Visit to the mechanisms group of a university, who teach linkages and do research on them. They need one machine; no second is planned, so our first build goes straight in front of a class.

The product is a reconfigurable planar linkage: a flat, closed chain of bars on a stand, driven by a single motor. Today they own a cupboard of fixed linkages, one for each kind of motion. They want one machine that changes between at least four kinds of motion on a command from the computer, with no hand or tool on it. In at least one of them the motor must turn its crank round and round, and there the output must travel at least 150 mm, to be seen from the back row.

- Crank: 6 N m rated; 180 degrees a second, reached within 0.4 s.
- Payload: 0.25 kg of pen or sensor on the output bar.
- A class lasts an hour; nothing may need attention in that time.
- Bench space: 750 mm wide, 650 mm deep and 500 mm high, with everything moving.
- Mass: 20 kg at most, as two people carry it between rooms.
- Power: 230 V socket, 150 W in steady running.
- Their computer has two nine-pin RS-232 ports.
- After a power cut it must know its position without moving.

It runs indoors with no guard, as students stand round it. A hand in the way of the end of any bar should feel no more than 50 N. Somebody will lean on it sooner or later. They want a stop button that halts the crank within 30 degrees, and releasing the button must not start anything.

We build it in our own prototype machine shop: one fitter, and no moulds, dies or castings for a single machine.

---

## Four motions from one motor

A four-bar linkage with one adjustable bar gives one family of motion, and needs a second motor to adjust it. Pins moved by hand are ruled out, since the change comes from the computer. I choose a five-bar: the ground OD and four moving bars OA, AB, BC and CD. It has two degrees of freedom. Locking any one of the joints A, B, C or D leaves a four-bar with one. Four brakes and one servo at O therefore give four motions.

## Lengths that let the crank go round

OA is 85 mm, AB 125, BC 220, CD 145 and OD 265. With D locked and DC heading 115 degrees from the line OD, C stands 242 mm from O. Then 85 + 242 = 327, which is less than 125 + 220 = 345, so the crank turns all round. BC rocks through 45.5 degrees, and B travels 2 x 220 x sin 22.8° = 170 mm. A 70 mm crank would give only 140 mm; a 105 mm crank would jam.

Clamped beyond the board on BC, a pen would sit at most 124 mm from C and travel only 2 x 124 x sin 22.8° = 96 mm. So a holder on BC's tail stands it upright 14 mm past B, where it travels 2 x 234 x sin 22.8° = 181 mm. Two M4 screws hold the holder, and a sensor's bracket can take their threads instead. An M4 x 6 set screw, which isn't in the model yet, is to grip a pen 8 to 10 mm thick.

With A, B or C locked the crank cannot go round. The controller keeps it to arcs that hold the free links 40 degrees from a dead point. The crank has no mechanical stop, because it must turn all round with D locked.

## Three storeys of bars

Bars that pass each other need separate levels: OA lowest, AB and CD in the middle, BC on top, 52 mm apart. A 10 mm bar leaves 42 mm between faces, and the joint fills it: housing 15, brake field 17, air gap 0.2, armature 8.3, shim 0.5 and pin collar 1. All bars are 50 x 10 mm 6061 flat, wide enough for a 42 mm brake and a 50 mm circuit board.

The servo and gearhead hang under the base and reach 176 mm below its top. Standing them on the base would lift the linkage, and D's pin would have to grow by as much. The base's top is 210 mm above the bench, which leaves 34 mm under the motor.

## What the crank needs

The hardest start is with A locked. I estimate 0.15 kg m² at O. The pen and its holder, 0.29 kg past B, move at most 0.23 m per radian of the crank and add 0.29 x 0.23² = 0.015. So 600 deg/s² takes 0.165 x 10.5 = 1.7 N m. A cold gearhead may drag with up to 2.5 N m more. The NEMA 23 servo gives 0.28 N m, and 0.28 x 25 = 7 N m before losses; I rate it at 6, with 10 at peak. At 180 deg/s the motor turns at 750 of its 2500 rpm.

A keyed aluminium hub joins the gearhead's 14 mm shaft to a stainless drive pin. The gearhead's own two bearings carry the crank. The flange round the hub is only a cover and clears it by 0.5 mm, so no third bearing fights those two. An M5 screw in the tail of OA presses on a flat of the pin.

## Locking joints without winding up cables

With D locked, OA turns endlessly, so a cable to its brake would wind up. A slip ring would have to fit round the drive hub. Instead OA, BC and CD each carry a battery, a radio and a brake board, and no cable crosses a moving joint. The three modules are alike, which suits one fitter.

The brakes at A, B and C are power-on types of 2 N m; I estimate 0.7 N m at most on a locked joint, and for the pen past B, at 5 m/s² on a lever of 0.25 m, 0.29 x 5 x 0.25 = 0.4 N m more. Each takes about 0.7 A with its radio, so 0.85 Ah lasts 0.85 / 0.7 = 1.2 hours. D stands on the ground and is wired. Its brake is spring-applied, so D locks when power fails.

## Joints for a student who leans

I take a lean as 200 N on B, and estimate 19 N m of bending in a joint pin. In a 10 mm journal that is 32 x 19,000 / (π x 10³) = 194 MPa. Stainless 303 would be close to yield, so the pins are tempered 42CrMo4. Each runs in two 6900 bearings 16.5 mm apart: 19 / 0.0165 = 1.15 kN, against a rating of 1.27. A flanged end screw clamps the inner rings through a spacer, so its force passes through no ball.

If O and D share the lean equally, D's pin is bent with 100 x 0.339 = 34 N m. In its 12 mm journal that is 200 MPa, again close to yield for stainless 303, so this pin is tempered 42CrMo4 too. It runs in two 6001 bearings 20 mm apart: 34 / 0.020 = 1.7 kN, against a rating of 2.36. The slimmer 6901, 22 mm apart, would carry 1.5 kN, slightly more than the static rating usual for its size.

## Hands, stops and waking up

At the rated 6 N m the crank would push with 6 / 0.085 = 71 N at A, which is too much. The driver therefore expects a torque for each move and trips when it is 0.5 N m out: 0.5 / 0.085 = 6 N at A. Near the rocker's reversal the leverage grows, and there the locked brake must slip first.

The stop button cuts the servo's power through two relays and puts a 10 ohm load across the driver. A holding relay keeps that power off until a separate reset button is pressed. The servo has a multi-turn absolute encoder and D a 12-bit one, so no homing move is needed as long as B stays on its side of A and C.

## Under the base

A folded box holds the 24 V supply and the mains inlet, and no data line enters it. Its 24 V pair and earth lead leave through a gland. The control board hangs on standoffs inside a printed PETG cover, which lets the radio through. Two DE-9 sockets sit on their own angle outside the mains box. Clips hold the cables, and the leads of brake D pass the base in a grommet.

## Making one

With one machine, no shape may need a mould, die or casting. The base, leg plates and acrylic cages are laser-cut; blocks and plates are milled, pins and spacers turned. The supply box and socket angle are 5052, which folds at a 2 mm inside radius. Dowels place the drive and the support at D on the base. Brakes, bearings, servo, gearhead, encoders, supply and switches are bought.

## Assembly and service

Dowels go in first, then the legs and the support at D. The drive is built as a unit and slides into a notch open to the base's left edge. Control board and supply box follow. Each armature is locked on its pin against a chosen shim, and the pin is pressed into its bar. The four bars are joined on the bench, lowered onto O and D, and held by two tail screws. The pen holder covers the end screw of B's pin, so it goes on after that screw. Batteries slide out sideways for charging once their strap is open and their two plugs are out.

## Check against the note

- Four motions by command: met. One has a full turn, with 170 mm of travel at B and 181 mm at the pen: met.
- 6 N m: not yet shown warm, where the gearhead may lose 7 - 6 = 1 N m at most, which must be measured; missed cold, when drag may take up to 2.5 N m and leave 7 - 2.5 = 4.5, and still to be tested. The servo must give at least (7 + 2.5) / 25 = 0.38 N m, and more if the gearhead chosen for leaning drags more, within the supply's current.
- 180 deg/s within 0.4 s: met, in 180 / 600 = 0.3 s.
- 0.25 kg payload: met by calculation, in the holder past B. The hardest start takes 1.7 + 2.5 = 4.2 N m cold, of 7 before losses, and a locked joint carries 0.7 + 0.4 = 1.1 of the 1.6 N m that its brake holds on a run-down battery. A pen is only carried there: BC lies under it, so it could write only on a sheet held above it, and there is no frame for one.
- An hour's class: met by calculation with new, full batteries, 1.2 hours with one joint locked throughout; to be tested as they age. A flat battery frees its joint, so the computer must stop the crank before then, by the voltage that the radio reports.
- Space: met as drawn. The base is 600 x 550 mm, the bars swing about 70 mm past its left edge, and the highest wires are near 420 mm. If the stronger gearhead and servo need more than the 34 mm under the motor, the legs must grow; 500 - 420 = 80 mm is left for that. The pen stands on BC, 390 mm above the bench, so it may be 500 - 390 = 110 mm long at most, and shorter by as much as the legs grow.
- 20 kg: met as drawn. The pieces add up to nearly 18 kg, so I specify 18, which leaves 2 for the stronger gearhead, bearings and servo; whether that is enough must be added up once they are chosen.
- 230 V, 150 W: met in steady running: the supply gives 24 x (3.8 + 0.4 + 0.1) = 103 W and, at the 85% usual for its kind, takes 103 / 0.85 = 121. At peak torque with D released, 6.3 + 0.4 + 0.1 = 6.8 A exceeds the supply's 6.5 A, so the driver's limit must come down below 6.5 - 0.5 = 6 A, or the supply must be larger.
- Two RS-232 ports: met.
- Position after a power cut: missed in one case. Two positions of B fit the same O and D, so a chain pushed by hand through the straight position of AB and BC would be misread. An angle sensor at B, read by BC's radio, must tell them apart. Its seat, its wires and its input on the board have to be worked out, and it must be tried beside the brake's magnetic field. The pen holder covers part of the window over B's pin and ends 3 mm from the pin's axis, so the seat must fit beside it, or the holder must be cut back.
- 50 N on a hand: to be tested; it rests on the trip and on brake slip. The trip does little near the reversal, so the push at B must be calculated there; above 50 N, the trip or D's brake must change.
- Stop within 30 degrees: to be tested; I estimate 15. The braking torque that 10 ohm give at 750 rpm has yet to be worked out, and the load must be changed if it is too little. No start on release: met.
- Leaning: missed at the gearhead and C, and to be tested at D and at A and B, where 1.15 of 1.27 kN on a bearing leaves little. If O and D share 200 N on B equally, the gearhead is tilted with 100 x 0.209 = 21 N m, against the 14 usual for its size. D stands that share, with 1.7 of 2.36 kN on a bearing. On it the pin at C is bent with 100 x 0.22 = 22 N m, not 19, and its bearings carry 1.3 kN, slightly over their rating. The true share must be worked out in the worst pose, with BC and CD nearly in line and D's arm close to 145 + 220 = 365 mm, where D's bearings stand 2360 x 0.020 / 0.365 = 129 N. Then a gearhead and bearings at A to C must be chosen that stand it, and at D too if its share is above 129 N; that costs new seats and some mass.
- The arcs are kept by software alone, and the crank's grip rests on one well-tightened tail screw. Both stay open: what a software fault does at a dead point must be settled, and the screw's hold at the 10 N m peak calculated, with a key or cross pin added if it falls short.

## Not yet fit to lean on, or to give 6 N m cold

The model that follows lacks the pen's set screw, the angle sensor at B, and the gearhead, joint bearings and servo that are still to be chosen. All of these hold up its release.

design.py (build123d, millimetres) builds the pieces and their assembly, and ends with product, the parts list, where each made piece names the folder of its shop programs. Its other words: bodies: what moves as one, the first standing still; joins: how the copies of a body hold; joints: a tree, each at 0 in the pose drawn; holds_by: the pair that keeps a setting, or hand, or load; loops: pins that close a linkage; couples: gears, screws, belts and cables; cables: drawn only; order: each copy with the way it comes from, and how far; show: about six seconds of the product at work; carries: the load of its use; yearly: how many are made in a year; spec: the ratings, loads, sizes and flows of such a product; drives: what moves each axis; tools: tool points with their payload; unit: two parts of one bought reducer or screw; tolerances: datums, sizes and fits that matter, by piece. Part 1 of 3:

FILE: design.py
import math

from build123d import *


# ---- Linkage: O and D stand on the base, A, B and C join the bars
LENGTH_OA, LENGTH_AB, LENGTH_BC, LENGTH_CD, LENGTH_OD = 85, 125, 220, 145, 265
HEADING_OA, HEADING_DC = 85, 115  # from the line OD
BAR_W, BAR_T, BAR_END = 50, 10, 25  # flat bar, and how far it reaches past a pin
LEVEL = 52  # from one bar to the next above it
CRANK_RISE = 66  # from the base to the underside of OA
TAIL_THREAD = 10  # thread for the screw in a bar's tail
HOLDER_L, HOLDER_H, PEN_AT, PEN_HOLE = 22, 12, -14, 11  # the holder lies on BC's tail, and the pen stands in it past B
HOLDER_SCREWS = [(-19, -18), (-19, 18)]  # clear of the bearing housing under the bar
# The controller's limits for O: with A, B or C locked as drawn, its arc keeps the two free links 40 degrees from a dead point; with D locked it turns all round
CRANK_ARCS, CRANK_SPEED, CRANK_ACCELERATION = {"A": (-55, 0), "B": (-215, 45), "C": (-10, 200)}, 180, 600
CRANK_RATED, CRANK_PEAK = 6, 10  # N m at O; the driver's current limits let both through
CRANK_TRIP_BAND = 0.5  # N m by which the torque may differ from what the move is known to need, before the driver trips

# ---- Fits and holes
SLIP = 0.02  # taken off a shaft or spigot that slides in
PRESS = 0.04  # added to a pin that is pressed in
LEAD = 0.5  # lead-in chamfer
SMALL_LEAD = 0.3
ROOT_R = 0.2  # in the corners of a joint's pin
RING_PLAY = 0.2  # over the upper outer ring at D
SPACER_NOSE, SPACER_PLAY, SPACER_BORE = 1.5, 0.5, 0.1  # a spacer's nose bears on an inner ring; its collar lies so much under the housing's bore, its bore so much over the pin
PITCH = {3: 0.5, 4: 0.7, 5: 0.8, 6: 1}
CLEAR = {3: 3.4, 4: 4.5, 5: 5.5, 6: 6.6}
SINK = {3: 6.72, 5: 11.2, 6: 13.44}  # heads of ISO 10642
HEAD_BORE, PAN_SEAT, CAP_SEAT = 9, 3.5, 5.5  # counterbores for M4 pan heads and M5 cap heads
SMALL_HEAD_BORE, SMALL_CAP_SEAT = 6, 4  # and for M3 cap heads
DOWEL_D, DOWEL_L, DOWEL_TIGHT, DOWEL_FREE, DOWEL_HOLE, DOWEL_SLOT = 4, 16, 3.98, 4.02, 7, 6
NUT_T, LUG_T, WASHER_T, PENNY_T, THIN_WASHER_T, NYLON_WASHER_T, TOOTHED_T = 4.7, 0.8, 1, 1.2, 0.8, 0.5, 0.6
KEY_W, KEY_L, KEY_SINK, KEY_RISE = 5, 16, 3, 2.3  # DIN 6885 A on a 14 shaft

# ---- Base and legs
BASE_LEFT, BASE_RIGHT, BASE_BACK = -60, 540, 350
BASE_FRONT, BASE_T = -200, 10
NOTCH_W, NOTCH_R = 61, 5  # passes the gearhead
CORNER_INSET, CORNER_PITCH = 12, 62
CLIP_BOLT_AT, EARTH_STUD_AT, LEAD_HOLE_AT, SPARE_HOLE_AT = (200, -50), (400, 0), (262, -66), (0, -61)
SPARE_HOLE_D = 6.6
LEAD_HOLE_D, LEAD_HOLE_LIP, LEAD_HOLE_ROOM = 8, 1.5, 16  # thinned from below to take a grommet
STOP_AT, STOP_HOLE, STOP_ROOM, STOP_PANEL = (405, -160), 22.3, 40, 4  # a 22 mm push button on the front rim, clear of the bars; the base is thinned from below for its nut
RESET_AT, RESET_HOLE, RESET_ROOM = (450, -160), 16.2, 32  # a 16 mm push button beside it, fitted likewise
RESET_BARREL, RESET_HEAD, RESET_BUTTON, RESET_NUT = (16, 15), (18, 2), (12, 2.8), (18, 3)  # across, and length
RESET_DEPTH, RESET_TAB_PITCH, RESET_TAB_L, RESET_TRAVEL, RESET_PROUD = 26, 4, 7, 2.5, 0.3
LEG_PLATE_T, LEG_PLATE_R, LEG_AT = 10, 10, (22, 22)
LEG_D, LEG_L, LEG_THREAD, FOOT_H = 25, 180, 20, 10
BASE_TOP = FOOT_H + LEG_L + LEG_PLATE_T + BASE_T

# ---- Drive at O; heights count from the base's top
MOTOR_PLATE_W, MOTOR_PLATE_T = 102, 12
PLATE_ROW, PLATE_ROW_PITCH, PLATE_SIDE, PLATE_SIDE_PITCH = 41, 25, 43, 25
PLATE_DOWEL_X = -40
FLANGE_W, FLANGE_T, FLANGE_SCREW_PITCH, ACCESS_D = 64, 8, 48, 5
FLANGE_SPIGOT, FLANGE_BORE = 3, 31  # the flange covers the gearhead's output bearing, and the hub runs clear of it
GEAR_PILOT, GEAR_PCD, GEAR_SHAFT, GEAR_SHAFT_L = 40, 52, 14, 35  # face of a size 60 planetary gearhead
GEAR_COLLAR, GEAR_COLLAR_Z = 17, 4  # the shaft's shoulder, on which the hub stands
GEAR_NECK, GEAR_NECK_L, GEAR_L, GEAR_RATIO, GEAR_KEY_Z = 60, 14, 76, 25, 25
NEMA_W, NEMA_PITCH, NEMA_PILOT, NEMA_FLANGE = 57, 47.14, 38.1, 5  # NEMA 23 face
SERVO_L, SERVO_CAP_L, SERVO_SHAFT, SERVO_SHAFT_L = 70, 30, 8, 20
SERVO_PLUG_Y, SERVO_PLUG_OUT = 9, 14
CLAMP_D, CLAMP_SLIT, CLAMP_SCREW_AT = 28, 1, (8, -4.5, 11 - GEAR_L)  # the hub that grips the servo's shaft
HUB_D = 30  # the gearhead's two output bearings alone carry it: in use they bear under 5 N m of tilt, of the 14 usual for size 60
DRIVE_HEAD, DRIVE_FLAT, DRIVE_COLLAR, DRIVE_COLLAR_T, DRIVE_SHANK_L = 19, 7.5, 24, 4, 22
HUB_TOP = CRANK_RISE - DRIVE_COLLAR_T
DRIVE_KEY_Z, DRIVE_FLAT_Z = HUB_TOP - DRIVE_SHANK_L / 2, CRANK_RISE + 1
DRIVE_PIN_STEPS = [(GEAR_SHAFT - SLIP, DRIVE_SHANK_L), (DRIVE_COLLAR, DRIVE_COLLAR_T), (DRIVE_HEAD - SLIP, BAR_T)]

# ---- Joints A, B and C; heights count from the face of the bar that carries the brake
JOINT_BEARING = (10, 22, 6)  # 6900
WAVE_WASHER, WAVE_T, WAVE_HIGH = (21.6, 17.8), 0.3, 1.2  # 2.1 high when free; its 30 N pass through the balls of both bearings to the housing's lip, so that the brake's gap stays as set
JOINT_WINDOW, BRAKE_SCREW_PITCH, PIN_HEAD = 14, 25, 10
HOUSING_D, HOUSING_T, HOUSING_SPIGOT, HOUSING_SPIGOT_L, HOUSING_LIP, HOUSING_LIP_T, BEARING_PROUD = 42, 15, 26, 7, 19, 1.5, 2
BRAKE_D, BRAKE_BORE, BRAKE_FIELD_L, BRAKE_THREAD, BRAKE_GAP = 42, 12, 17, 5, 0.2
ARMATURE_DISC, ARMATURE_SPRING, ARMATURE_FLANGE, ARMATURE_HUB = (BRAKE_D, 2), (34, 0.3), (34, 1), (20, 5)  # diameter and length
SHIM, SHIM_T = (18, 12.1), 0.5  # DIN 988, behind the armature; its thickness is chosen to give the gap
SLEEVE_D, SLEEVE_END, SLEEVE_Z, SLEEVE_HEADING = 4, 32, 21, -70
PIN_COLLAR, PIN_COLLAR_T, PIN_FLAT, PIN_FLAT_W, PIN_THREAD, PIN_SHORT = 16, 1, 5.5, 4, 11, 0.5
END_SCREW_L, END_SCREW_FLANGE, END_SCREW_HEAD = 10, (11.8, 1), (9, 1.75)  # ISO 7380-2 M5; its flange bears on the inner ring alone
JOINT_NOSE = 13  # of the spacer
JOINT_LOW = HOUSING_LIP_T - HOUSING_SPIGOT_L  # where the first bearing lies
JOINT_HIGH = HOUSING_T + BEARING_PROUD - JOINT_BEARING[2]  # the second stands proud and centres the brake
JOINT_SPACER_L = JOINT_HIGH - JOINT_LOW - JOINT_BEARING[2]
PIN_SHOULDER, PIN_COLLAR_Z = JOINT_HIGH + JOINT_BEARING[2], LEVEL - BAR_T - PIN_COLLAR_T
ARMATURE_Z, ARMATURE_SCREW_Z = HOUSING_T + BRAKE_FIELD_L + BRAKE_GAP, PIN_COLLAR_Z - SHIM_T - ARMATURE_HUB[1] / 2
JOINT_PIN_STEPS = [
    (JOINT_BEARING[0], PIN_SHOULDER - JOINT_LOW - PIN_SHORT),
    (BRAKE_BORE - SLIP, PIN_COLLAR_Z - PIN_SHOULDER),
    (PIN_COLLAR, PIN_COLLAR_T),
    (PIN_HEAD + PRESS, BAR_T),
]

# ---- Support at D; heights count from the base's top
BLOCK_W, BLOCK_H, BRAKE_PLATE_T = 74, 34, 8
BLOCK_SCREW_PITCH, BLOCK_DOWEL_X, BLOCK_THREAD, BLOCK_LIP, BRAKE_PILOT = 54, 27, 11.5, 20, 22
PIVOT_BEARING = (12, 28, 8)  # 6001
PIVOT_LOW, PIVOT_HIGH = 9, 29  # where the bearings lie
END_CAP_D, END_CAP_T = 15, 4
PIVOT_NOSE = 15  # of the spacer
ENCODER_D, ENCODER_L, ENCODER_NOSE, ENCODER_PITCH, ENCODER_EAR, ENCODER_EAR_T = 22, 14, 16, 30, 8, 3  # it hangs under the base and looks up at the pin's end
MAGNET_HEAD, MAGNET_HEAD_T, MAGNET_SCREW_L, MAGNET_GAP = 8, 4.5, 16, 1  # the pin's end screw carries the encoder's magnet
PIVOT_BRAKE_D, PIVOT_BRAKE_H, PIVOT_BRAKE_PCD, PIVOT_BRAKE_FLANGE_T, PIVOT_BRAKE_BORE = 62, 22, 54, 4, 28
PIVOT_SLEEVE_END, PIVOT_SLEEVE_Z, PIVOT_SLEEVE_HEADING = 49, 9, 228
PIVOT_D, PIVOT_TOP_D, PIVOT_PROUD = 14, 12, 18
PIVOT_FLAT, PIVOT_FLAT_W, PIVOT_THREAD, PIVOT_KEY_Z = 5, 7, 12.5, 53
PIVOT_SPACER_L = PIVOT_HIGH - PIVOT_LOW - PIVOT_BEARING[2]
PIVOT_SHOULDER = PIVOT_HIGH + PIVOT_BEARING[2]
ENCODER_NOSE_L = BASE_T + PIVOT_LOW - END_CAP_T - MAGNET_HEAD_T - MAGNET_GAP
PIVOT_FLAT_Z, BRAKE_PLATE_RECESS = CRANK_RISE + LEVEL + BAR_T / 2, PIVOT_SHOULDER + RING_PLAY - BLOCK_H
PIVOT_PIN_STEPS = [
    (PIVOT_BEARING[0], PIVOT_SHOULDER - PIVOT_LOW - PIN_SHORT),
    (PIVOT_D - SLIP, CRANK_RISE + LEVEL - PIVOT_SHOULDER),
    (PIVOT_TOP_D - SLIP, BAR_T + PIVOT_PROUD),
]

# ---- Radio module; x runs from the braked joint along its bar, z from the bar's top
MODULE_X, ACRYLIC_T, ACRYLIC_R = 22, 3, 3
CARRIER_L, CARRIER_W, CAGE_L, CAGE_W = 60, 84, 45, 78
POST_PITCH_X, POST_PITCH_Y, POST_L = 35, 68, 25
BATTERY = (28, 62, 21)  # it slides out sideways between the posts
PAD, PAD_FITTED = (26, 56, 3), 2
STRAP_W, STRAP_T, STRAP_SLOT = 12, 1, (3, 16)
BOARD_L, BOARD_W, BOARD_T, BOARD_R, BOARD_INSET, BOARD_RISE, BOARD_HOLE = 74, 50, 1.6, 2, 5, 6, 3.2
RADIO_AT, TERMINAL_AT, BATTERY_PLUG_AT, SENSOR_PLUG_AT = (36.5, 0), (92, 8), (61, -19), (63, 19)
BATTERY_PLUG_TURN = 180  # so that its pin 1, the plus, lies beside the reverse diode
ADAPTER_L, ADAPTER_W, ADAPTER_RISE = 33, 28, 2.5
HEADER_PITCH, HEADER_ROWS, HEADER_PINS, HEADER_HOLE = 2.54, 25.4, 10, 1
XBEE_L, XBEE_W, XBEE_ROWS, XBEE_RISE, XBEE_T = 27.6, 24.4, 22, 10.4, 0.8  # XBee through-hole format
XBEE_PAD_AT, XBEE_PAD = (7, 7), (4, 0.8)  # the tinned pad beside its antenna
TERMINAL_PITCH, TERMINAL_HOLE, TERMINAL_FRONT, TERMINAL_WIRE_Z = 5, 1.3, 4, 3.6
PLUG_PITCH, PLUG_HOLE, PLUG_H = 2.5, 1, 9.8  # JST XH
POWER_PLUG_PITCH, POWER_PLUG_HOLE, POWER_PLUG_H = 3.96, 1.7, 16.5  # JST VH
POWER_PLUG_BODY, POWER_PLUG_WALL = (-4.8, 2), (1.7, 9.4)  # its back and front, from the pins; the lock wall's thickness and height
CAGE_X = MODULE_X + CAGE_L / 2
CAGE_FLOOR = -BAR_T - ACRYLIC_T - POST_L
BATTERY_TOP = CAGE_FLOOR + PAD_FITTED + BATTERY[2]
BOARD_TOP = BOARD_RISE + BOARD_T

# ---- Under the base
CONTROL_AT, CONTROL_L, CONTROL_W, CONTROL_DROP, CONTROL_THREAD = (380, 85), 150, 90, 10, 6.8
CONTROL_RADIO_AT, CONTROL_MODULE_AT, PLUG_ROW = (-48, 25), (48.8, 22.6), -38
SIGNAL_PLUGS = {"Host": (-56, 3), "Stop": (-40, 6), "Brake": (35, 2), "Encoder": (53, 5)}  # x and poles; no two are alike
POWER_PLUGS, POWER_PLUG_TURN = {"Supply": (-23, 2), "Servo": (21, 3)}, 180  # turned so that their latches face the board's edge
BULK_CAN_H = 22  # the tallest part: a capacitor of 10 x 20 at its limit; its vent wants 2 more
PILLAR_L, STANDOFF_STUD, STANDOFF_THREAD = 25, 6, 7  # the pillars hold the board, and the cover is screwed to them
COVER_ROOM, COVER_WALL, COVER_R, COVER_GAP = 1.5, 3.6, 5.6, 0.4
PLUG_WINDOW, USB_NOTCH = (124, -30), (11.5, 13)  # width, and how far in or up each reaches
BOX_AT, BOX_L, BOX_W, BOX_H, BOX_T, BOX_R = (185, -139), 260, 112, 70, 2, 2  # it holds the mains side and the supply, and nothing else
BOX_FLANGE, BOX_SCREW_OUT, BOX_SCREW_Y, BOX_GAP = 18, 10, (-40, 15), 0.5
VENT_L, VENT_W, VENT_PITCH, VENTS, VENT_MIDDLE = 36, 3, 10, 11, -65  # they face the supply's closed case, and end 34 short of its terminals
SUPPLY, SUPPLY_X, SUPPLY_HOLES = (159, 97, 30), -42, (117, 77)
SUPPLY_STEP, SUPPLY_FLOOR, SUPPLY_PITCH, SUPPLY_POLES, SUPPLY_STRIP_Y, SUPPLY_TERMINAL_H = 17, 4, 9.5, 7, -12, 17
SUPPLY_SCREW_D, SUPPLY_WIRE_Z = 6.6, 18.4
SHROUD_T, SHROUD_H, SHROUD_LIP = 1.2, 28, 21  # the cover on the supply's terminals; the wires pass under its lip
WALL_MIDDLE, INLET_X = 35, 96
INLET_CUT, INLET_SCREW_PITCH, INLET_T = (27.5, 47.5), 40, 3  # IEC C14 with switch and fuse
INLET_TAB_PITCH, INLET_TAB_Y, INLET_EARTH_Y, INLET_DEPTH = 8, 14, -11.5, 32  # to the tabs' ends
TIE_BUNDLE, TIE_W, TIE_T, TIE_HEAD, TIE_REACH = 5, 2.5, 1, (5, 4.7, 3.6), 14  # each pair is tied so near its terminals that a wire which comes out cannot bridge mains and 24 V
GLAND_AT, GLAND_HOLE, BOX_STUD_AT = (60, 22), 12.2, (95, 28)  # the gland grips the 24 V pair and the earth lead in the back wall
GLAND_THREAD, GLAND_RING, GLAND_HEX, GLAND_NECK, GLAND_NUT = (12, 8), 1, (15, 4), (12.4, 9), (18, 5)  # M12 x 1.5; across, and length
GLAND_H, GLAND_BORE, GLAND_SEAL, GLAND_WIRE_R = 21, 7.8, 9.8, 2
WIRE_D, EARTH_D = 2.4, 2.6  # over the insulation
PANEL_AT, PANEL_W, PANEL_H, PANEL_FOOT, PANEL_R = (358, -195), 44, 52, 26, 3  # the computer's sockets hang on an angle of their own, outside the mains box
PANEL_SCREW_PITCH, PANEL_SCREW_Y, SOCKET_DROP, SOCKET_RISE = 26, 18, 27, 22
SOCKET_CUT, SOCKET_BODY, SOCKET_SHELL, SOCKET_FLANK, SOCKET_R = (20.5, 11.4), (19.3, 10.7), (16.3, 7.9), 80, 2  # D-sub DE-9, over the rounded corners
SOCKET_PITCH, SOCKET_HOLE, SOCKET_T, SOCKET_CUPS = 25, 3.1, 1, 8
CLIP_W, CLIP_T, CLIP_LEGS, CLIP_REACH, CLIP_THREAD = 10, 1.2, 2.6, 8, 6  # the reach counts from the screw to the loop's inside
CLIP_SCREWS = [(357, -32), (346, -138), (288, -60), (420, -60)]
CLIP_BORES, CLIP_HEADINGS = (8, 8, 8, 4, 4), (90, 180, 180, 305, 180)  # for the servo's cables, those to the control board, those from the sockets, the leads of brake D, and those of the buttons

UP, DOWN = (Align.CENTER, Align.CENTER, Align.MIN), (Align.CENTER, Align.CENTER, Align.MAX)


# ---- Patterns and places
def polar(start, radius, angle):
    return (start[0] + radius * math.cos(math.radians(angle)), start[1] + radius * math.sin(math.radians(angle)))


def heading(start, end):
    return math.degrees(math.atan2(end[1] - start[1], end[0] - start[0]))


def knee(start, first, end, second):
    """Where two bars meet, to the left of the line from start to end."""
    span = math.dist(start, end)
    return polar(start, first, heading(start, end) + math.degrees(math.acos((first**2 + span**2 - second**2) / (2 * first * span))))


def corners(pitch_x, pitch_y, centre=(0, 0)):
    return [(centre[0] + i * pitch_x / 2, centre[1] + j * pitch_y / 2) for i, j in ((-1, -1), (-1, 1), (1, 1), (1, -1))]


def row(pitch, count):
    return [(k - (count - 1) / 2) * pitch for k in range(count)]


O, D = (0, 0), (LENGTH_OD, 0)
A, C = polar(O, LENGTH_OA, HEADING_OA), polar(D, LENGTH_CD, HEADING_DC)
B = knee(A, LENGTH_AB, C, LENGTH_BC)

PLATE_SCREWS = [(x, y) for y in (-PLATE_ROW, PLATE_ROW) for x in row(PLATE_ROW_PITCH, 3)] + [(PLATE_SIDE, y) for y in row(PLATE_SIDE_PITCH, 2)]
PLATE_DOWELS = [(PLATE_DOWEL_X, -PLATE_ROW), (PLATE_DOWEL_X, PLATE_ROW)]
FLANGE_SCREWS = corners(FLANGE_SCREW_PITCH, FLANGE_SCREW_PITCH)
GEAR_SCREWS = [polar(O, GEAR_PCD / 2, 45 + 90 * k) for k in range(4)]
SERVO_SCREWS = corners(NEMA_PITCH, NEMA_PITCH)
BRAKE_SCREWS = corners(BRAKE_SCREW_PITCH, BRAKE_SCREW_PITCH)
BLOCK_SCREWS = corners(BLOCK_SCREW_PITCH, BLOCK_SCREW_PITCH)
BLOCK_DOWELS = [(-BLOCK_DOWEL_X, 0), (BLOCK_DOWEL_X, 0)]
PIVOT_BRAKE_SCREWS = [polar(O, PIVOT_BRAKE_PCD / 2, 90 * k) for k in range(4)]
POSTS = corners(POST_PITCH_X, POST_PITCH_Y, (CAGE_X, 0))
STRAP_SLOTS = [(CAGE_X + x, 0) for x in row(BATTERY[0] + STRAP_SLOT[0], 2)]
BOARD_SCREWS = corners(BOARD_L - 2 * BOARD_INSET, BOARD_W - 2 * BOARD_INSET, (MODULE_X + BOARD_L / 2, 0))
HEADER_HOLES = [(x, y) for x in row(HEADER_ROWS, 2) for y in row(HEADER_PITCH, HEADER_PINS)]
PILLARS = corners(CONTROL_L - 2 * BOARD_INSET, CONTROL_W - 2 * BOARD_INSET)
CONTROL_SCREWS = [*PILLARS, (0, BOARD_INSET - CONTROL_W / 2)]  # the fifth backs the row of plugs
COVER_ROOF = BOARD_T + PILLAR_L
ENCODER_SCREWS = [(0, y) for y in row(ENCODER_PITCH, 2)]
BOX_SCREWS = [(x, y) for x in row(BOX_L + 2 * BOX_SCREW_OUT, 2) for y in BOX_SCREW_Y]
SUPPLY_SCREWS = corners(*SUPPLY_HOLES, (SUPPLY_X, 0))
SOCKETS_AT = [(0, z - SOCKET_DROP) for z in row(SOCKET_RISE, 2)]  # to the servo, to the control board
PANEL_SCREWS = [(x, PANEL_SCREW_Y) for x in row(PANEL_SCREW_PITCH, 2)]
GLAND_WIRES = [(polar(O, GLAND_WIRE_R, turn), d) for turn, d in ((90, EARTH_D), (210, WIRE_D), (330, WIRE_D))]  # earth, plus and minus
VENT_X = [VENT_MIDDLE + x for x in row(VENT_PITCH, VENTS)]
LEG_SCREWS = [(0, 0), (CORNER_PITCH, 0), (0, CORNER_PITCH)]
BASE_CORNERS = [
    Location((BASE_LEFT + CORNER_INSET, BASE_FRONT + CORNER_INSET, 0), 0),
    Location((BASE_RIGHT - CORNER_INSET, BASE_FRONT + CORNER_INSET, 0), 90),
    Location((BASE_RIGHT - CORNER_INSET, BASE_BACK - CORNER_INSET, 0), 180),
    Location((BASE_LEFT + CORNER_INSET, BASE_BACK - CORNER_INSET, 0), 270),
]
CORNER_SCREWS = [tuple((corner * Pos(*at)).position)[:2] for corner in BASE_CORNERS for at in LEG_SCREWS]
BASE_DOWELS = PLATE_DOWELS + [(LENGTH_OD + x, y) for x, y in BLOCK_DOWELS]
BASE_BLOCK_SCREWS = [(LENGTH_OD + x, y) for x, y in BLOCK_SCREWS]
BASE_BOX_SCREWS = [(BOX_AT[0] + x, BOX_AT[1] + y) for x, y in BOX_SCREWS]
BASE_PANEL_SCREWS = [(PANEL_AT[0] + x, PANEL_AT[1] + y) for x, y in PANEL_SCREWS]
BASE_CONTROL_SCREWS = [(CONTROL_AT[0] - x, CONTROL_AT[1] + y) for x, y in CONTROL_SCREWS]
BASE_ENCODER_SCREWS = [(LENGTH_OD + x, y) for x, y in ENCODER_SCREWS]


# ---- Features that many pieces share
def stack(steps, z=0):
    """Round steps (diameter, length), one on the other, from z upward."""
    for diameter, length in steps:
        with Locations((0, 0, z)):
            Cylinder(diameter / 2, length, align=UP)
        z += length


def bore(diameter, depth, lead=LEAD):
    """A hole down from the current locations, with a lead-in at its mouth."""
    Cylinder(diameter / 2, depth, align=DOWN, mode=Mode.SUBTRACT)
    if lead:
        Cone(diameter / 2, diameter / 2 + lead, lead, align=DOWN, mode=Mode.SUBTRACT)


def tapped(size, depth, blind=False):
    """A thread at its major diameter; a blind one is drilled two pitches deeper."""
    bore(size, depth, SMALL_LEAD)
    if blind:
        bore(size - PITCH[size], depth + 2 * PITCH[size], 0)


def below(points, z):
    """Locations for holes that enter an underside."""
    return Locations(*[Location((x, y, z), (180, 0, 0)) for x, y in points])


def dowel_seats(points, z):
    """In an underside, a hole for the first dowel and, for the second, a slot that points at it."""
    with below(points[:1], z):
        bore(DOWEL_FREE, DOWEL_HOLE, SMALL_LEAD)
    with BuildSketch(Plane.XY.offset(z)) as slot:
        with Locations(points[1]):
            SlotOverall(DOWEL_SLOT, DOWEL_FREE, rotation=heading(*points))
    extrude(slot.sketch, amount=DOWEL_HOLE, mode=Mode.SUBTRACT)


def rims(builder, *wanted):
    """The round edges about the z axis, each given as (diameter, z)."""
    rounds = builder.edges().filter_by(GeomType.CIRCLE)
    return [e for e in rounds for d, z in wanted if abs(2 * e.radius - d) < 1e-3 and (e.arc_center - Vector(0, 0, z)).length < 1e-3]


def keyseat(shaft, z):
    """The closed keyway on a shaft's -x side."""
    with BuildSketch(Plane.YZ.offset(KEY_SINK - shaft / 2)) as seat:
        with Locations((0, z)):
            SlotOverall(KEY_L, KEY_W, rotation=90)
    extrude(seat.sketch, amount=-KEY_W, mode=Mode.SUBTRACT)


def keyway(shaft, length):
    """The open keyway on a hub's -x side."""
    Box(shaft / 2 + KEY_RISE, KEY_W, 2 * length, align=(Align.MAX, Align.CENTER, Align.CENTER), mode=Mode.SUBTRACT)


# ---- Base and legs
def make_base_plate():
    with BuildPart() as base:
        with BuildSketch() as outline:
            with Locations((BASE_LEFT, BASE_FRONT)):
                Rectangle(BASE_RIGHT - BASE_LEFT, BASE_BACK - BASE_FRONT, align=Align.MIN)
            with Locations((NOTCH_W / 2, 0)):
                Rectangle(NOTCH_W / 2 - BASE_LEFT, NOTCH_W, align=(Align.MAX, Align.CENTER), mode=Mode.SUBTRACT)
            fillet(outline.vertices(), NOTCH_R)
        extrude(amount=-BASE_T)
        with Locations(*CORNER_SCREWS):
            bore(CLEAR[5], BASE_T, (SINK[5] - CLEAR[5]) / 2)
        with Locations(*PLATE_SCREWS, *BASE_BOX_SCREWS, *BASE_PANEL_SCREWS):
            tapped(4, BASE_T)
        with Locations(*BASE_BLOCK_SCREWS, EARTH_STUD_AT):
            bore(CLEAR[5], BASE_T, SMALL_LEAD)
        for at, diameter in ((CLIP_BOLT_AT, CLEAR[4]), (SPARE_HOLE_AT, SPARE_HOLE_D), (LEAD_HOLE_AT, LEAD_HOLE_D), (D, ENCODER_NOSE), (STOP_AT, STOP_HOLE), (RESET_AT, RESET_HOLE)):
            with Locations(at):
                bore(diameter, BASE_T, SMALL_LEAD)
        with below([LEAD_HOLE_AT], -BASE_T):
            bore(LEAD_HOLE_ROOM, BASE_T - LEAD_HOLE_LIP)
        for at, room in ((STOP_AT, STOP_ROOM), (RESET_AT, RESET_ROOM)):
            with below([at], -BASE_T):
                bore(room, BASE_T - STOP_PANEL)
        with below([D], -BASE_T):
            bore(ENCODER_NOSE, BASE_T)  # centres the encoder
        with Locations(*BASE_DOWELS):
            bore(DOWEL_TIGHT, BASE_T, SMALL_LEAD)
        with below(BASE_CONTROL_SCREWS + BASE_ENCODER_SCREWS, -BASE_T):
            tapped(3, CONTROL_THREAD, blind=True)
        with below(CLIP_SCREWS, -BASE_T):
            tapped(4, CLIP_THREAD, blind=True)
    return base.part


def make_leg_plate():
    with BuildPart() as plate:
        with BuildSketch():
            Polygon(*LEG_SCREWS, align=None)
            offset(amount=LEG_PLATE_R)
        extrude(amount=-LEG_PLATE_T)
        with Locations(*LEG_SCREWS):
            tapped(5, LEG_PLATE_T)
        with Locations(LEG_AT):
            bore(CLEAR[6], LEG_PLATE_T, (SINK[6] - CLEAR[6]) / 2)
    return plate.part


def make_leg():
    with BuildPart() as leg:
        stack([(LEG_D, LEG_L)])
        chamfer(leg.edges().filter_by(GeomType.CIRCLE), LEAD)
        with Locations((0, 0, LEG_L), Rot(180, 0, 0)):
            tapped(6, LEG_THREAD, blind=True)
    return leg.part


# ---- Drive at O
def make_motor_plate():
    with BuildPart() as plate:
        Box(MOTOR_PLATE_W, MOTOR_PLATE_W, MOTOR_PLATE_T, align=DOWN)
        Hole(GEAR_PILOT / 2)  # centres the gearhead from below and the flange from above
        chamfer(plate.edges().filter_by(GeomType.CIRCLE), LEAD)
        with Locations(*PLATE_SCREWS):
            CounterBoreHole(CLEAR[4] / 2, HEAD_BORE / 2, PAN_SEAT)
        with Locations(*GEAR_SCREWS):
            CounterBoreHole(CLEAR[5] / 2, HEAD_BORE / 2, CAP_SEAT)
        with Locations(*FLANGE_SCREWS):
            tapped(4, MOTOR_PLATE_T)
        dowel_seats(PLATE_DOWELS, -MOTOR_PLATE_T)
    return plate.part


def make_bearing_flange():
    with BuildPart() as flange:
        Box(FLANGE_W, FLANGE_W, FLANGE_T, align=DOWN)
        stack([(GEAR_PILOT - SLIP, FLANGE_SPIGOT)], -FLANGE_T - FLANGE_SPIGOT)
        chamfer(rims(flange, (GEAR_PILOT - SLIP, -FLANGE_T - FLANGE_SPIGOT)), LEAD)
        bore(FLANGE_BORE, FLANGE_T + FLANGE_SPIGOT, SMALL_LEAD)
        with Locations(*FLANGE_SCREWS):
            CounterBoreHole(CLEAR[4] / 2, HEAD_BORE / 2, PAN_SEAT)
        with Locations(*GEAR_SCREWS):
            Hole(ACCESS_D / 2)  # lets a key reach the gearhead's screws
    return flange.part


def make_drive_hub():
    with BuildPart() as hub:
        stack([(HUB_D, HUB_TOP - GEAR_COLLAR_Z)], GEAR_COLLAR_Z)
        Hole(GEAR_SHAFT / 2)
        chamfer(hub.edges().group_by(Axis.Z)[0] + hub.edges().group_by(Axis.Z)[-1], LEAD)
        keyway(GEAR_SHAFT, CRANK_RISE)
        with Locations(*[Location((-HUB_D / 2, 0, z), (0, -90, 0)) for z in (GEAR_KEY_Z, DRIVE_KEY_Z)]):
            bore(4, HUB_D / 2, 0)  # a set screw over each key
    return hub.part


def make_drive_pin():
    with BuildPart() as pin:
        stack(DRIVE_PIN_STEPS, HUB_TOP - DRIVE_SHANK_L)
        chamfer(pin.edges().group_by(Axis.Z)[0] + pin.edges().group_by(Axis.Z)[-1], LEAD)
        keyseat(GEAR_SHAFT, DRIVE_KEY_Z)
        with Locations((-DRIVE_FLAT, 0, DRIVE_FLAT_Z)):
            Box(DRIVE_HEAD, DRIVE_HEAD, BAR_T, align=(Align.MAX, Align.CENTER, Align.MIN), mode=Mode.SUBTRACT)
    return pin.part


# ---- Links: the origin is joint A (for OA and AB), B or C, on the bar's top face
def bar(length):
    with Locations((length / 2, 0)):
        Box(length + 2 * BAR_END, BAR_W, BAR_T, align=DOWN)


def pin_bore(x, diameter):
    with Locations((x, 0), Location((x, 0, -BAR_T), (180, 0, 0))):
        bore(diameter, BAR_T, SMALL_LEAD)


def module_seat(under=False):
    """The seat of a bearing housing, the sunk holes for its brake's screws in the other face, and the threads for its board."""
    with below([O], -BAR_T) if under else Locations(O):
        bore(HOUSING_SPIGOT, HOUSING_SPIGOT_L + LEAD)
        bore(JOINT_WINDOW, BAR_T, 0)
    with Locations(*BRAKE_SCREWS) if under else below(BRAKE_SCREWS, -BAR_T):
        CounterBoreHole(CLEAR[3] / 2, SMALL_HEAD_BORE / 2, SMALL_CAP_SEAT)
    with Locations(*BOARD_SCREWS):
        tapped(3, BAR_T)


def tail_hole(length, pin):
    """The screw that bears on the flat of a ground pin."""
    with Locations(Location((length + BAR_END, 0, -BAR_T / 2), (0, 90, 0))):
        bore(5, BAR_END, 0)
        bore(CLEAR[5], BAR_END - pin / 2 - TAIL_THREAD, 0)


def make_link_oa():
    with BuildPart() as link:
        bar(LENGTH_OA)
        module_seat()
        pin_bore(LENGTH_OA, DRIVE_HEAD)
        tail_hole(LENGTH_OA, DRIVE_HEAD)
    return link.part


def make_link_ab():
    with BuildPart() as link:
        bar(LENGTH_AB)
        pin_bore(0, PIN_HEAD)
        pin_bore(LENGTH_AB, PIN_HEAD)
    return link.part


def make_link_bc():
    with BuildPart() as link:
        bar(LENGTH_BC)
        module_seat(under=True)
        pin_bore(LENGTH_BC, PIN_HEAD)
        with Locations(*HOLDER_SCREWS):
            tapped(4, BAR_T)
    return link.part


def make_link_cd():
    with BuildPart() as link:
        bar(LENGTH_CD)
        module_seat()
        pin_bore(LENGTH_CD, PIVOT_TOP_D)
        tail_hole(LENGTH_CD, PIVOT_TOP_D)
    return link.part


def make_pen_holder():  # its underside lies on BC's top face, on which the pen stands
    with BuildPart() as holder:
        with Locations((-BAR_END, 0)):
            Box(HOLDER_L, BAR_W, HOLDER_H, align=(Align.MIN, Align.CENTER, Align.MIN))
        chamfer(holder.edges().group_by(Axis.Z)[-1], LEAD)
        with Locations((PEN_AT, 0, HOLDER_H)):
            bore(PEN_HOLE, HOLDER_H)
        with Locations(*[(x, y, HOLDER_H) for x, y in HOLDER_SCREWS]):
            bore(CLEAR[4], HOLDER_H, SMALL_LEAD)
        with Locations(Location((-BAR_END, 0, HOLDER_H / 2), (0, -90, 0))):
            bore(4, BAR_END + PEN_AT, 0)  # for the set screw that grips the pen
    return holder.part


# ---- Joints A, B and C
def make_bearing_housing():
    with BuildPart() as housing:
        stack([(HOUSING_SPIGOT - SLIP, HOUSING_SPIGOT_L), (HOUSING_D, HOUSING_T)], -HOUSING_SPIGOT_L)
        chamfer(rims(housing, (HOUSING_SPIGOT - SLIP, -HOUSING_SPIGOT_L), (HOUSING_D, 0), (HOUSING_D, HOUSING_T)), LEAD)
        with Locations((0, 0, HOUSING_T)):
            Hole(HOUSING_LIP / 2)
            bore(JOINT_BEARING[1], HOUSING_T - JOINT_LOW)
            with Locations(*BRAKE_SCREWS):
                Hole(CLEAR[3] / 2)
    return housing.part


def make_joint_pin():
    with BuildPart() as pin:
        stack(JOINT_PIN_STEPS, JOINT_LOW + PIN_SHORT)
        chamfer(pin.edges().group_by(Axis.Z)[0] + pin.edges().group_by(Axis.Z)[-1], SMALL_LEAD)
        fillet(rims(pin, (JOINT_BEARING[0], PIN_SHOULDER), (PIN_HEAD + PRESS, LEVEL - BAR_T)), ROOT_R)
        with below([O], JOINT_LOW + PIN_SHORT):
            tapped(5, PIN_THREAD, blind=True)
        with Locations((0, PIN_FLAT, ARMATURE_SCREW_Z)):  # flat for the armature's set screw
            Box(BRAKE_BORE, BRAKE_BORE, PIN_FLAT_W, align=(Align.CENTER, Align.MIN, Align.CENTER), mode=Mode.SUBTRACT)
    return pin.part


def tube(outside, inside, length, edge):
    with BuildPart() as ring:
        Cylinder(outside / 2, length, align=UP)
        Hole(inside / 2)
        if edge:
            chamfer(ring.edges().filter_by(GeomType.CIRCLE), edge)
    return ring.part


def spacer_steps(bearing, nose, length):
    return [(nose, SPACER_NOSE), (bearing[1] - SPACER_PLAY, length - 2 * SPACER_NOSE), (nose, SPACER_NOSE)]


def ring_spacer(bearing, nose, length):
    """It parts the inner rings alone, and its collar keeps it on the axis until the pin is in."""
    inside, collar = bearing[0] + SPACER_BORE, bearing[1] - SPACER_PLAY
    with BuildPart() as spacer:
        stack(spacer_steps(bearing, nose, length))
        Hole(inside / 2)
        chamfer(rims(spacer, (inside, 0), (inside, length), (collar, SPACER_NOSE), (collar, length - SPACER_NOSE)), SMALL_LEAD)
    return spacer.part


def make_joint_inner_spacer():
    return ring_spacer(JOINT_BEARING, JOINT_NOSE, JOINT_SPACER_L)


# ---- Support at D
def make_support_block():
    with BuildPart() as block:
        Box(BLOCK_W, BLOCK_W, BLOCK_H, align=DOWN)
        Hole(BLOCK_LIP / 2)
        bore(PIVOT_BEARING[1], BLOCK_H - PIVOT_LOW)
        with Locations(*PIVOT_BRAKE_SCREWS):
            tapped(4, BLOCK_THREAD, blind=True)
        with below(BLOCK_SCREWS, -BLOCK_H):
            tapped(5, BLOCK_THREAD, blind=True)
        dowel_seats(BLOCK_DOWELS, -BLOCK_H)
    return block.part


def make_brake_plate():
    with BuildPart() as plate:
        Box(BLOCK_W, BLOCK_W, BRAKE_PLATE_T, align=UP)
        with Locations((0, 0, BRAKE_PLATE_T)):
            bore(BRAKE_PILOT, BRAKE_PLATE_T)
            with Locations(*PIVOT_BRAKE_SCREWS):
                Hole(CLEAR[4] / 2)
        with below([O], 0):
            bore(PIVOT_BEARING[1], BRAKE_PLATE_RECESS)  # centred on the upper bearing, which it keeps in
    return plate.part


def make_pivot_pin():
    with BuildPart() as pin:
        stack(PIVOT_PIN_STEPS, PIVOT_LOW + PIN_SHORT)
        chamfer(pin.edges().group_by(Axis.Z)[0] + pin.edges().group_by(Axis.Z)[-1], LEAD)
        with below([O], PIVOT_LOW + PIN_SHORT):
            tapped(5, PIVOT_THREAD, blind=True)
        keyseat(PIVOT_D, PIVOT_KEY_Z)
        with Locations((-PIVOT_FLAT, 0, PIVOT_FLAT_Z)):
            Box(PIVOT_D, PIVOT_D, PIVOT_FLAT_W, align=(Align.MAX, Align.CENTER, Align.CENTER), mode=Mode.SUBTRACT)
    return pin.part


def make_pivot_inner_spacer():
    return ring_spacer(PIVOT_BEARING, PIVOT_NOSE, PIVOT_SPACER_L)


def make_pivot_end_cap():  # clamps the inner rings
    return tube(END_CAP_D, CLEAR[5], END_CAP_T, SMALL_LEAD)


# ---- Radio module
def make_carrier_plate():
    with BuildPart() as plate:
        with BuildSketch():
            with Locations((MODULE_X + CARRIER_L / 2, 0)):
                RectangleRounded(CARRIER_L, CARRIER_W, ACRYLIC_R)
            with Locations(*POSTS, *BOARD_SCREWS[:2]):
                Circle(CLEAR[3] / 2, mode=Mode.SUBTRACT)
        extrude(amount=ACRYLIC_T)
    return plate.part


def make_cage_plate():
    with BuildPart() as plate:
        with BuildSketch():
            with Locations((CAGE_X, 0)):
                RectangleRounded(CAGE_L, CAGE_W, ACRYLIC_R)
            with Locations(*POSTS):
                Circle(CLEAR[3] / 2, mode=Mode.SUBTRACT)
            with Locations(*STRAP_SLOTS):
                SlotOverall(STRAP_SLOT[1], STRAP_SLOT[0], rotation=90, mode=Mode.SUBTRACT)
        extrude(amount=ACRYLIC_T)
    return plate.part


def make_battery_pad():  # squeezed by a third when the battery is in
    with BuildPart() as pad:
        with BuildSketch():
            RectangleRounded(*PAD[:2], ACRYLIC_R)
        extrude(amount=PAD[2])
    return pad.part


def make_brake_board():
    with BuildPart() as board:
        with BuildSketch():
            with Locations((MODULE_X + BOARD_L / 2, 0)):
                RectangleRounded(BOARD_L, BOARD_W, BOARD_R)
            with Locations(*BOARD_SCREWS):
                Circle(BOARD_HOLE / 2, mode=Mode.SUBTRACT)
            with Locations(RADIO_AT), Locations(*HEADER_HOLES):
                Circle(HEADER_HOLE / 2, mode=Mode.SUBTRACT)
            with Locations(TERMINAL_AT), GridLocations(0, TERMINAL_PITCH, 1, 2):
                Circle(TERMINAL_HOLE / 2, mode=Mode.SUBTRACT)
            for at, poles in ((BATTERY_PLUG_AT, 2), (SENSOR_PLUG_AT, 3)):
                with Locations(at), GridLocations(PLUG_PITCH, 0, poles, 1):
                    Circle(PLUG_HOLE / 2, mode=Mode.SUBTRACT)
        extrude(amount=BOARD_T)
    return board.part


# ---- Under the base
def make_control_board():
    with BuildPart() as board:
        with BuildSketch():
            RectangleRounded(CONTROL_L, CONTROL_W, BOARD_R)
            with Locations(*CONTROL_SCREWS):
                Circle(BOARD_HOLE / 2, mode=Mode.SUBTRACT)
            with Locations(CONTROL_RADIO_AT), Locations(*HEADER_HOLES):
                Circle(HEADER_HOLE / 2, mode=Mode.SUBTRACT)
            for plugs, pitch, hole in ((SIGNAL_PLUGS, PLUG_PITCH, PLUG_HOLE), (POWER_PLUGS, POWER_PLUG_PITCH, POWER_PLUG_HOLE)):
                for x, poles in plugs.values():
                    with Locations((x, PLUG_ROW)), GridLocations(pitch, 0, poles, 1):
                        Circle(hole / 2, mode=Mode.SUBTRACT)
        extrude(amount=BOARD_T)
    return board.part


def make_control_cover():  # plastic, so that the radio is heard; z as on the board
    length, width, rim = CONTROL_L + 2 * COVER_ROOM, CONTROL_W + 2 * COVER_ROOM, COVER_GAP - CONTROL_DROP
    with BuildPart() as cover:
        with BuildSketch(Plane.XY.offset(rim)):
            RectangleRounded(length + 2 * COVER_WALL, width + 2 * COVER_WALL, COVER_R)
        extrude(amount=COVER_ROOF + COVER_WALL - rim)
        chamfer(cover.edges().group_by(Axis.Z)[-1], LEAD)
        with BuildSketch(Plane.XY.offset(rim)):
            RectangleRounded(length, width, COVER_R - COVER_WALL)
        extrude(amount=COVER_ROOF - rim, mode=Mode.SUBTRACT)
        with BuildSketch(Plane.XY.offset(rim)):
            with Locations((0, PLUG_WINDOW[1])):  # the plugs go in and out with the cover on, and the cover comes off with the plugs in
                RectangleRounded(PLUG_WINDOW[0], width, COVER_R - COVER_WALL, align=(Align.CENTER, Align.MAX))
            with Locations(*PILLARS):
                Circle(CLEAR[3] / 2)
        extrude(amount=COVER_ROOF + COVER_WALL - rim, mode=Mode.SUBTRACT)
        with Locations((length / 2, CONTROL_MODULE_AT[1], USB_NOTCH[1])):  # for the microcontroller's USB plug
            Box(3 * COVER_WALL, USB_NOTCH[0], USB_NOTCH[1] - rim, align=DOWN, mode=Mode.SUBTRACT)
    return cover.part


def d_shape(width, height):
    """The outline of a D-sub; its width is taken over the rounded corners."""
    with BuildSketch() as shape:
        Trapezoid(width + 2 * SOCKET_R * (1 / math.tan(math.radians(SOCKET_FLANK / 2)) - 1), height, SOCKET_FLANK, rotation=180)
        fillet(shape.vertices(), SOCKET_R)
    return shape.sketch


def panel_face():
    """Cut-outs for the sockets."""
    socket = d_shape(*SOCKET_CUT)
    with BuildSketch() as cuts:
        with Locations(*SOCKETS_AT):
            add(socket)
            with GridLocations(SOCKET_PITCH, 0, 2, 1):
                Circle(SOCKET_HOLE / 2)
    return cuts.sketch


def make_socket_panel():  # its face lies on y = 0, the top of its foot on z = 0
    half, face = BOX_T / 2, panel_face()
    with BuildPart() as panel:
        with BuildLine(Plane.YZ) as angle:
            FilletPolyline((half, -PANEL_H), (half, -half), (PANEL_FOOT, -half), radius=BOX_R + half)
        with BuildSketch(Plane.XY.offset(-PANEL_H)):
            with Locations((0, half)):
                Rectangle(PANEL_W, BOX_T)
        sweep(path=angle.line)
        fillet(panel.edges().filter_by(Axis.Y).group_by(Axis.Z)[0] + panel.edges().filter_by(Axis.Z).group_by(Axis.Y)[-1], PANEL_R)
        extrude(Plane.XZ * face, amount=-BOX_T, mode=Mode.SUBTRACT)
        with Locations(*PANEL_SCREWS):
            Hole(CLEAR[4] / 2)
    return panel.part


def box_front():
    """The cut-out for the inlet, and vents."""
    with BuildSketch() as cuts:
        with Locations((INLET_X, WALL_MIDDLE)):
            RectangleRounded(*INLET_CUT, 1)
            with GridLocations(INLET_SCREW_PITCH, 0, 2, 1):
                Circle(CLEAR[3] / 2)
        with Locations(*[(x, WALL_MIDDLE) for x in VENT_X]):
            SlotOverall(VENT_L, VENT_W, rotation=90)
    return cuts.sketch


def box_back():
    """The hole for the gland, and vents."""
    with BuildSketch() as cuts:
        with Locations(GLAND_AT):
            Circle(GLAND_HOLE / 2)
        with Locations(*[(x, WALL_MIDDLE) for x in VENT_X]):
            SlotOverall(VENT_L, VENT_W, rotation=90)
    return cuts.sketch


def make_supply_box():
    half, bend = BOX_T / 2, BOX_R + BOX_T
    end, side, top = BOX_L / 2 - half, BOX_W / 2 - half, BOX_H - half
    tip, front, back = BOX_L / 2 + BOX_FLANGE, box_front(), box_back()
    with BuildPart() as box:
        with BuildLine(Plane.XZ) as hat:  # floor, ends and flanges
            FilletPolyline((-tip, top), (-end, top), (-end, half), (end, half), (end, top), (tip, top), radius=BOX_R + half)
        with BuildSketch(Plane.YZ.offset(-tip)):
            with Locations((0, top)):
                Rectangle(BOX_W - 2 * bend, BOX_T)
        sweep(path=hat.line)
        with BuildLine(Plane.YZ) as channel:  # front and back
            FilletPolyline((-side, BOX_H - BOX_GAP), (-side, half), (side, half), (side, BOX_H - BOX_GAP), radius=BOX_R + half)
        with BuildSketch(Plane.XY.offset(BOX_H - BOX_GAP)):
            with Locations((0, -side)):
                Rectangle(BOX_L - 2 * bend, BOX_T)
        sweep(path=channel.line)
        extrude(Plane.XZ.offset(BOX_W / 2) * front, amount=-BOX_T, mode=Mode.SUBTRACT)
        extrude(Plane.XZ.offset(-BOX_W / 2) * back, amount=BOX_T, mode=Mode.SUBTRACT)
        with Locations(*SUPPLY_SCREWS):
            Hole(CLEAR[3] / 2)
        with Locations(BOX_STUD_AT):
            Hole(CLEAR[5] / 2)
        with Locations(*BOX_SCREWS):
            Hole(CLEAR[4] / 2)
    return box.part


# ---- Bought: fasteners and bearings
def hex_socket(across, depth, z):
    with BuildSketch(Plane.XY.offset(z)) as socket:
        RegularPolygon(across / 2, 6, major_radius=False)
    extrude(socket.sketch, amount=-depth, mode=Mode.SUBTRACT)


def make_cap_screw(size, length):
    head, key = {3: (5.5, 2.5), 4: (7, 3), 5: (8.5, 4)}[size]
    with BuildPart() as screw:
        stack([(size, length), (head, size)], -length)
        chamfer(rims(screw, (size, -length), (head, size)), 0.1 * size)
        hex_socket(key, 0.55 * size, size)
    return screw.part


def make_pan_screw(size, length):
    head, high = {3: (5.6, 2.4), 4: (8, 3.1), 5: (9.5, 3.7)}[size]
    with BuildPart() as screw:
        stack([(size, length), (head, high)], -length)
        chamfer(rims(screw, (size, -length)), 0.1 * size)
        fillet(rims(screw, (head, high)), 0.55 * high)
        with Locations((0, 0, high)), PolarLocations(0, 2, angular_range=180):
            Box(0.52 * head, 0.2 * size, 0.6 * high, align=DOWN, mode=Mode.SUBTRACT)
    return screw.part


def make_end_screw():
    with BuildPart() as screw:
        stack([(5, END_SCREW_L), END_SCREW_FLANGE, END_SCREW_HEAD], -END_SCREW_L)
        chamfer(rims(screw, (5, -END_SCREW_L)), LEAD)
        fillet(screw.edges().group_by(Axis.Z)[-1], 1.7)
        hex_socket(3, 2, END_SCREW_FLANGE[1] + END_SCREW_HEAD[1])
    return screw.part


def make_countersunk_screw(size, length):
    with BuildPart() as screw:
        stack([(size, length)], -length)
        chamfer(rims(screw, (size, -length)), 0.1 * size)
        Cone(size / 2, SINK[size] / 2, (SINK[size] - size) / 2, align=DOWN)
        hex_socket({3: 2, 5: 3, 6: 4}[size], 0.44 * size, 0)
    return screw.part


def make_set_screw(size, length):
    with BuildPart() as screw:
        stack([(size, length)], -length)
        chamfer(rims(screw, (size, -length)), 0.12 * size)
        hex_socket(size / 2, 0.39 * length, 0)
    return screw.part


def hexagon(across, length, size):
    with BuildPart() as nut:
        with BuildSketch():
            RegularPolygon(across / 2, 6, major_radius=False)
            Circle(size / 2, mode=Mode.SUBTRACT)
        extrude(amount=length)
    return nut.part


def make_standoff(length):
    body = hexagon(5.5, length, 3)
    with BuildPart() as standoff:
        add(body)
        stack([(3, STANDOFF_STUD + length - STANDOFF_THREAD)], -STANDOFF_STUD)
    return standoff.part


def make_dowel():
    with BuildPart() as dowel:
        stack([(DOWEL_D, DOWEL_L)])
        chamfer(dowel.edges().filter_by(GeomType.CIRCLE), 0.4)
    return dowel.part


def make_key():
    with BuildPart() as key:
        with BuildSketch():
            SlotOverall(KEY_L, KEY_W)
        extrude(amount=KEY_W)
        chamfer(key.edges().group_by(Axis.Z)[0] + key.edges().group_by(Axis.Z)[-1], SMALL_LEAD)
    return key.part


def make_inner_ring(inside, outside, width):
    return tube(inside + 0.315 * (outside - inside), inside, width, 0.2)

def make_outer_ring(inside, outside, width):
    return tube(outside, inside + 0.315 * (outside - inside) + 0.45, width, SMALL_LEAD)


def make_wave_washer():
    swing = (WAVE_HIGH - WAVE_T) / 2
    waves = [Edge.make_spline([(*polar(O, d / 2, a), swing * (1 + math.cos(math.radians(3 * a)))) for a in range(0, 360, 10)], periodic=True) for d in WAVE_WASHER]
    with BuildPart() as washer:
        extrude(Face.make_surface_from_curves(*waves), amount=WAVE_T, dir=(0, 0, 1))
    return washer.part


def make_foot():
    with BuildPart() as foot:
        Cone(10.5, 12.5, FOOT_H, align=DOWN)
        fillet(foot.edges().group_by(Axis.Z)[0], 1.5)
        bore(24, 2, 0)
    return foot.part


def make_foot_stud():
    with BuildPart() as stud:
        stack([(24, 2), (6, 18)], -2)
        chamfer(stud.edges().group_by(Axis.Z)[-1], 0.6)
    return stud.part


# ---- Bought: gearhead and servo, each with its mounting face on z = 0
def make_gearhead_housing():
    with BuildPart() as housing:
        with BuildSketch(Plane.XY.offset(-GEAR_L)):
            RectangleRounded(NEMA_W, NEMA_W, 4)
        extrude(amount=GEAR_L - GEAR_NECK_L)
        stack([(GEAR_NECK, GEAR_NECK_L), (GEAR_PILOT - SLIP, 3)], -GEAR_NECK_L)
        chamfer(housing.edges().group_by(Axis.Z)[-1], LEAD)
        Hole(GEAR_COLLAR / 2 + 0.03)
        with Locations((0, 0, -20)):
            bore(46, 30, 0)  # ring gear
        with below([O], -GEAR_L):
            bore(CLAMP_D + 6, 22, 0)
            bore(NEMA_PILOT, 3)
        with Locations(Location(CLAMP_SCREW_AT, (-90, 0, 0))):
            bore(8, NEMA_W, 0)  # the way to the clamping screw
        with Locations(*GEAR_SCREWS):
            bore(5, 11, 0)
        with below(SERVO_SCREWS, -GEAR_L):
            bore(5, 12.5, 0)
    return housing.part


def make_gearhead_output():
    with BuildPart() as output:
        stack([(45, 15), (GEAR_COLLAR, 20.1 + GEAR_COLLAR_Z), (GEAR_SHAFT - SLIP, GEAR_SHAFT_L - GEAR_COLLAR_Z)], -35.1)  # planet carrier and shaft
        chamfer(output.edges().group_by(Axis.Z)[-1], LEAD)
        keyseat(GEAR_SHAFT, GEAR_KEY_Z)
    return output.part


def make_gearhead_input():
    with BuildPart() as sun:
        stack([(CLAMP_D, 15), (17, 6.1), (44, 14.6)], -GEAR_L + 5)
        with below([O], -GEAR_L + 5):
            bore(SERVO_SHAFT, SERVO_SHAFT_L - 4)
            Box(CLAMP_D, CLAMP_SLIT, 15, align=(Align.MIN, Align.CENTER, Align.MAX), mode=Mode.SUBTRACT)
        with Locations(Location(CLAMP_SCREW_AT, (90, 0, 0))):
            Cylinder(7.5 / 2, CLAMP_D, align=UP, mode=Mode.SUBTRACT)
            bore(CLEAR[4], -CLAMP_SCREW_AT[1], 0)
            bore(4, CLAMP_D, 0)
    return sun.part


def servo_outline(z):
    with BuildSketch(Plane.XY.offset(z)) as outline:
        RectangleRounded(NEMA_W, NEMA_W, 4)
        with GridLocations(NEMA_W, NEMA_W, 2, 2):
            RectangleRounded(21, 21, 5, mode=Mode.SUBTRACT)  # room for the screws
    return outline.sketch


def make_servo_stator():
    with BuildPart() as stator:
        with BuildSketch():
            RectangleRounded(NEMA_W, NEMA_W, 4)
        extrude(amount=-NEMA_FLANGE)
        extrude(servo_outline(-SERVO_L), amount=SERVO_L)
        stack([(NEMA_PILOT - SLIP, 1.6)])
        Hole(SERVO_SHAFT / 2 + 0.03)
        with Locations((0, 0, -12)):
            bore(29, 46, 0)
        with Locations(*SERVO_SCREWS):
            Hole(CLEAR[5] / 2)
    return stator.part


def make_servo_rotor():
    with BuildPart() as rotor:
        stack([(SERVO_SHAFT, SERVO_L - 57.9), (28, 45.8), (SERVO_SHAFT, 12.1 + SERVO_SHAFT_L)], -SERVO_L)
        chamfer(rotor.edges().group_by(Axis.Z)[-1], LEAD)
    return rotor.part


def make_servo_driver():
    with BuildPart() as driver:  # encoder and drive electronics, with the plugs for power and data
        extrude(servo_outline(-SERVO_L), amount=-SERVO_CAP_L)
        with Locations((0, 0, -SERVO_L)):
            bore(20, 3, 0)
        with Locations(*[Location((NEMA_W / 2, y, -SERVO_L - SERVO_CAP_L / 2), (0, 90, 0)) for y in (-SERVO_PLUG_Y, SERVO_PLUG_Y)]):
            Cylinder(7, SERVO_PLUG_OUT, align=UP)
    return driver.part


# ---- Bought: brakes
def make_brake_field():
    with BuildPart() as field:
        stack([(BRAKE_D, BRAKE_FIELD_L)], HOUSING_T)
        Hole(BRAKE_BORE / 2 + 1)
        with below([O], HOUSING_T):
            bore(JOINT_BEARING[1] + SLIP, BEARING_PROUD + WAVE_HIGH, SMALL_LEAD)
        with below(BRAKE_SCREWS, HOUSING_T):
            bore(3, BRAKE_THREAD, 0)
    return field.part


def make_brake_armature():
    with BuildPart() as armature:
        stack([ARMATURE_DISC, ARMATURE_SPRING, ARMATURE_FLANGE, ARMATURE_HUB], ARMATURE_Z)
        with Locations((0, 0, PIN_COLLAR_Z - SHIM_T)):
            bore(BRAKE_BORE, LEVEL)
        with Locations(Location((0, ARMATURE_HUB[0] / 2, ARMATURE_SCREW_Z), (-90, 0, 0))):
            bore(3, ARMATURE_HUB[0] / 2, 0)
    return armature.part


def lead_sleeve(start, end, angle, z):
    with BuildPart() as sleeve:
        with BuildSketch(Plane((*polar(O, start, angle), z), z_dir=(*polar(O, 1, angle), 0))):
            Circle(SLEEVE_D / 2)
        extrude(amount=end - start)
    return sleeve.part


def make_pivot_brake_stator():
    with BuildPart() as stator:
        stack([(BRAKE_PILOT - SLIP, 2), (PIVOT_BRAKE_D, PIVOT_BRAKE_H)], -2)
        chamfer(stator.edges().group_by(Axis.Z)[0] + stator.edges().group_by(Axis.Z)[-1], LEAD)
        Hole(19 / 2)
        with Locations((0, 0, PIVOT_BRAKE_H)):
            bore(PIVOT_BRAKE_BORE, PIVOT_BRAKE_H - PIVOT_BRAKE_FLANGE_T)
            with PolarLocations(24, 2, start_angle=-36):
                bore(5, 10, 0)  # for the release screws
        with Locations((0, 0, PIVOT_BRAKE_FLANGE_T + 4)):
            bore(42, 4, 0)  # room for the friction disc
        with BuildSketch(Plane.XY.offset(PIVOT_BRAKE_FLANGE_T)):
            with PolarLocations(PIVOT_BRAKE_PCD / 2 + 5, 4):
                SlotCenterToCenter(10, HEAD_BORE + 0.5)
        extrude(amount=PIVOT_BRAKE_H, mode=Mode.SUBTRACT)
        with Locations(*PIVOT_BRAKE_SCREWS):
            Hole(CLEAR[4] / 2)
    return stator.part
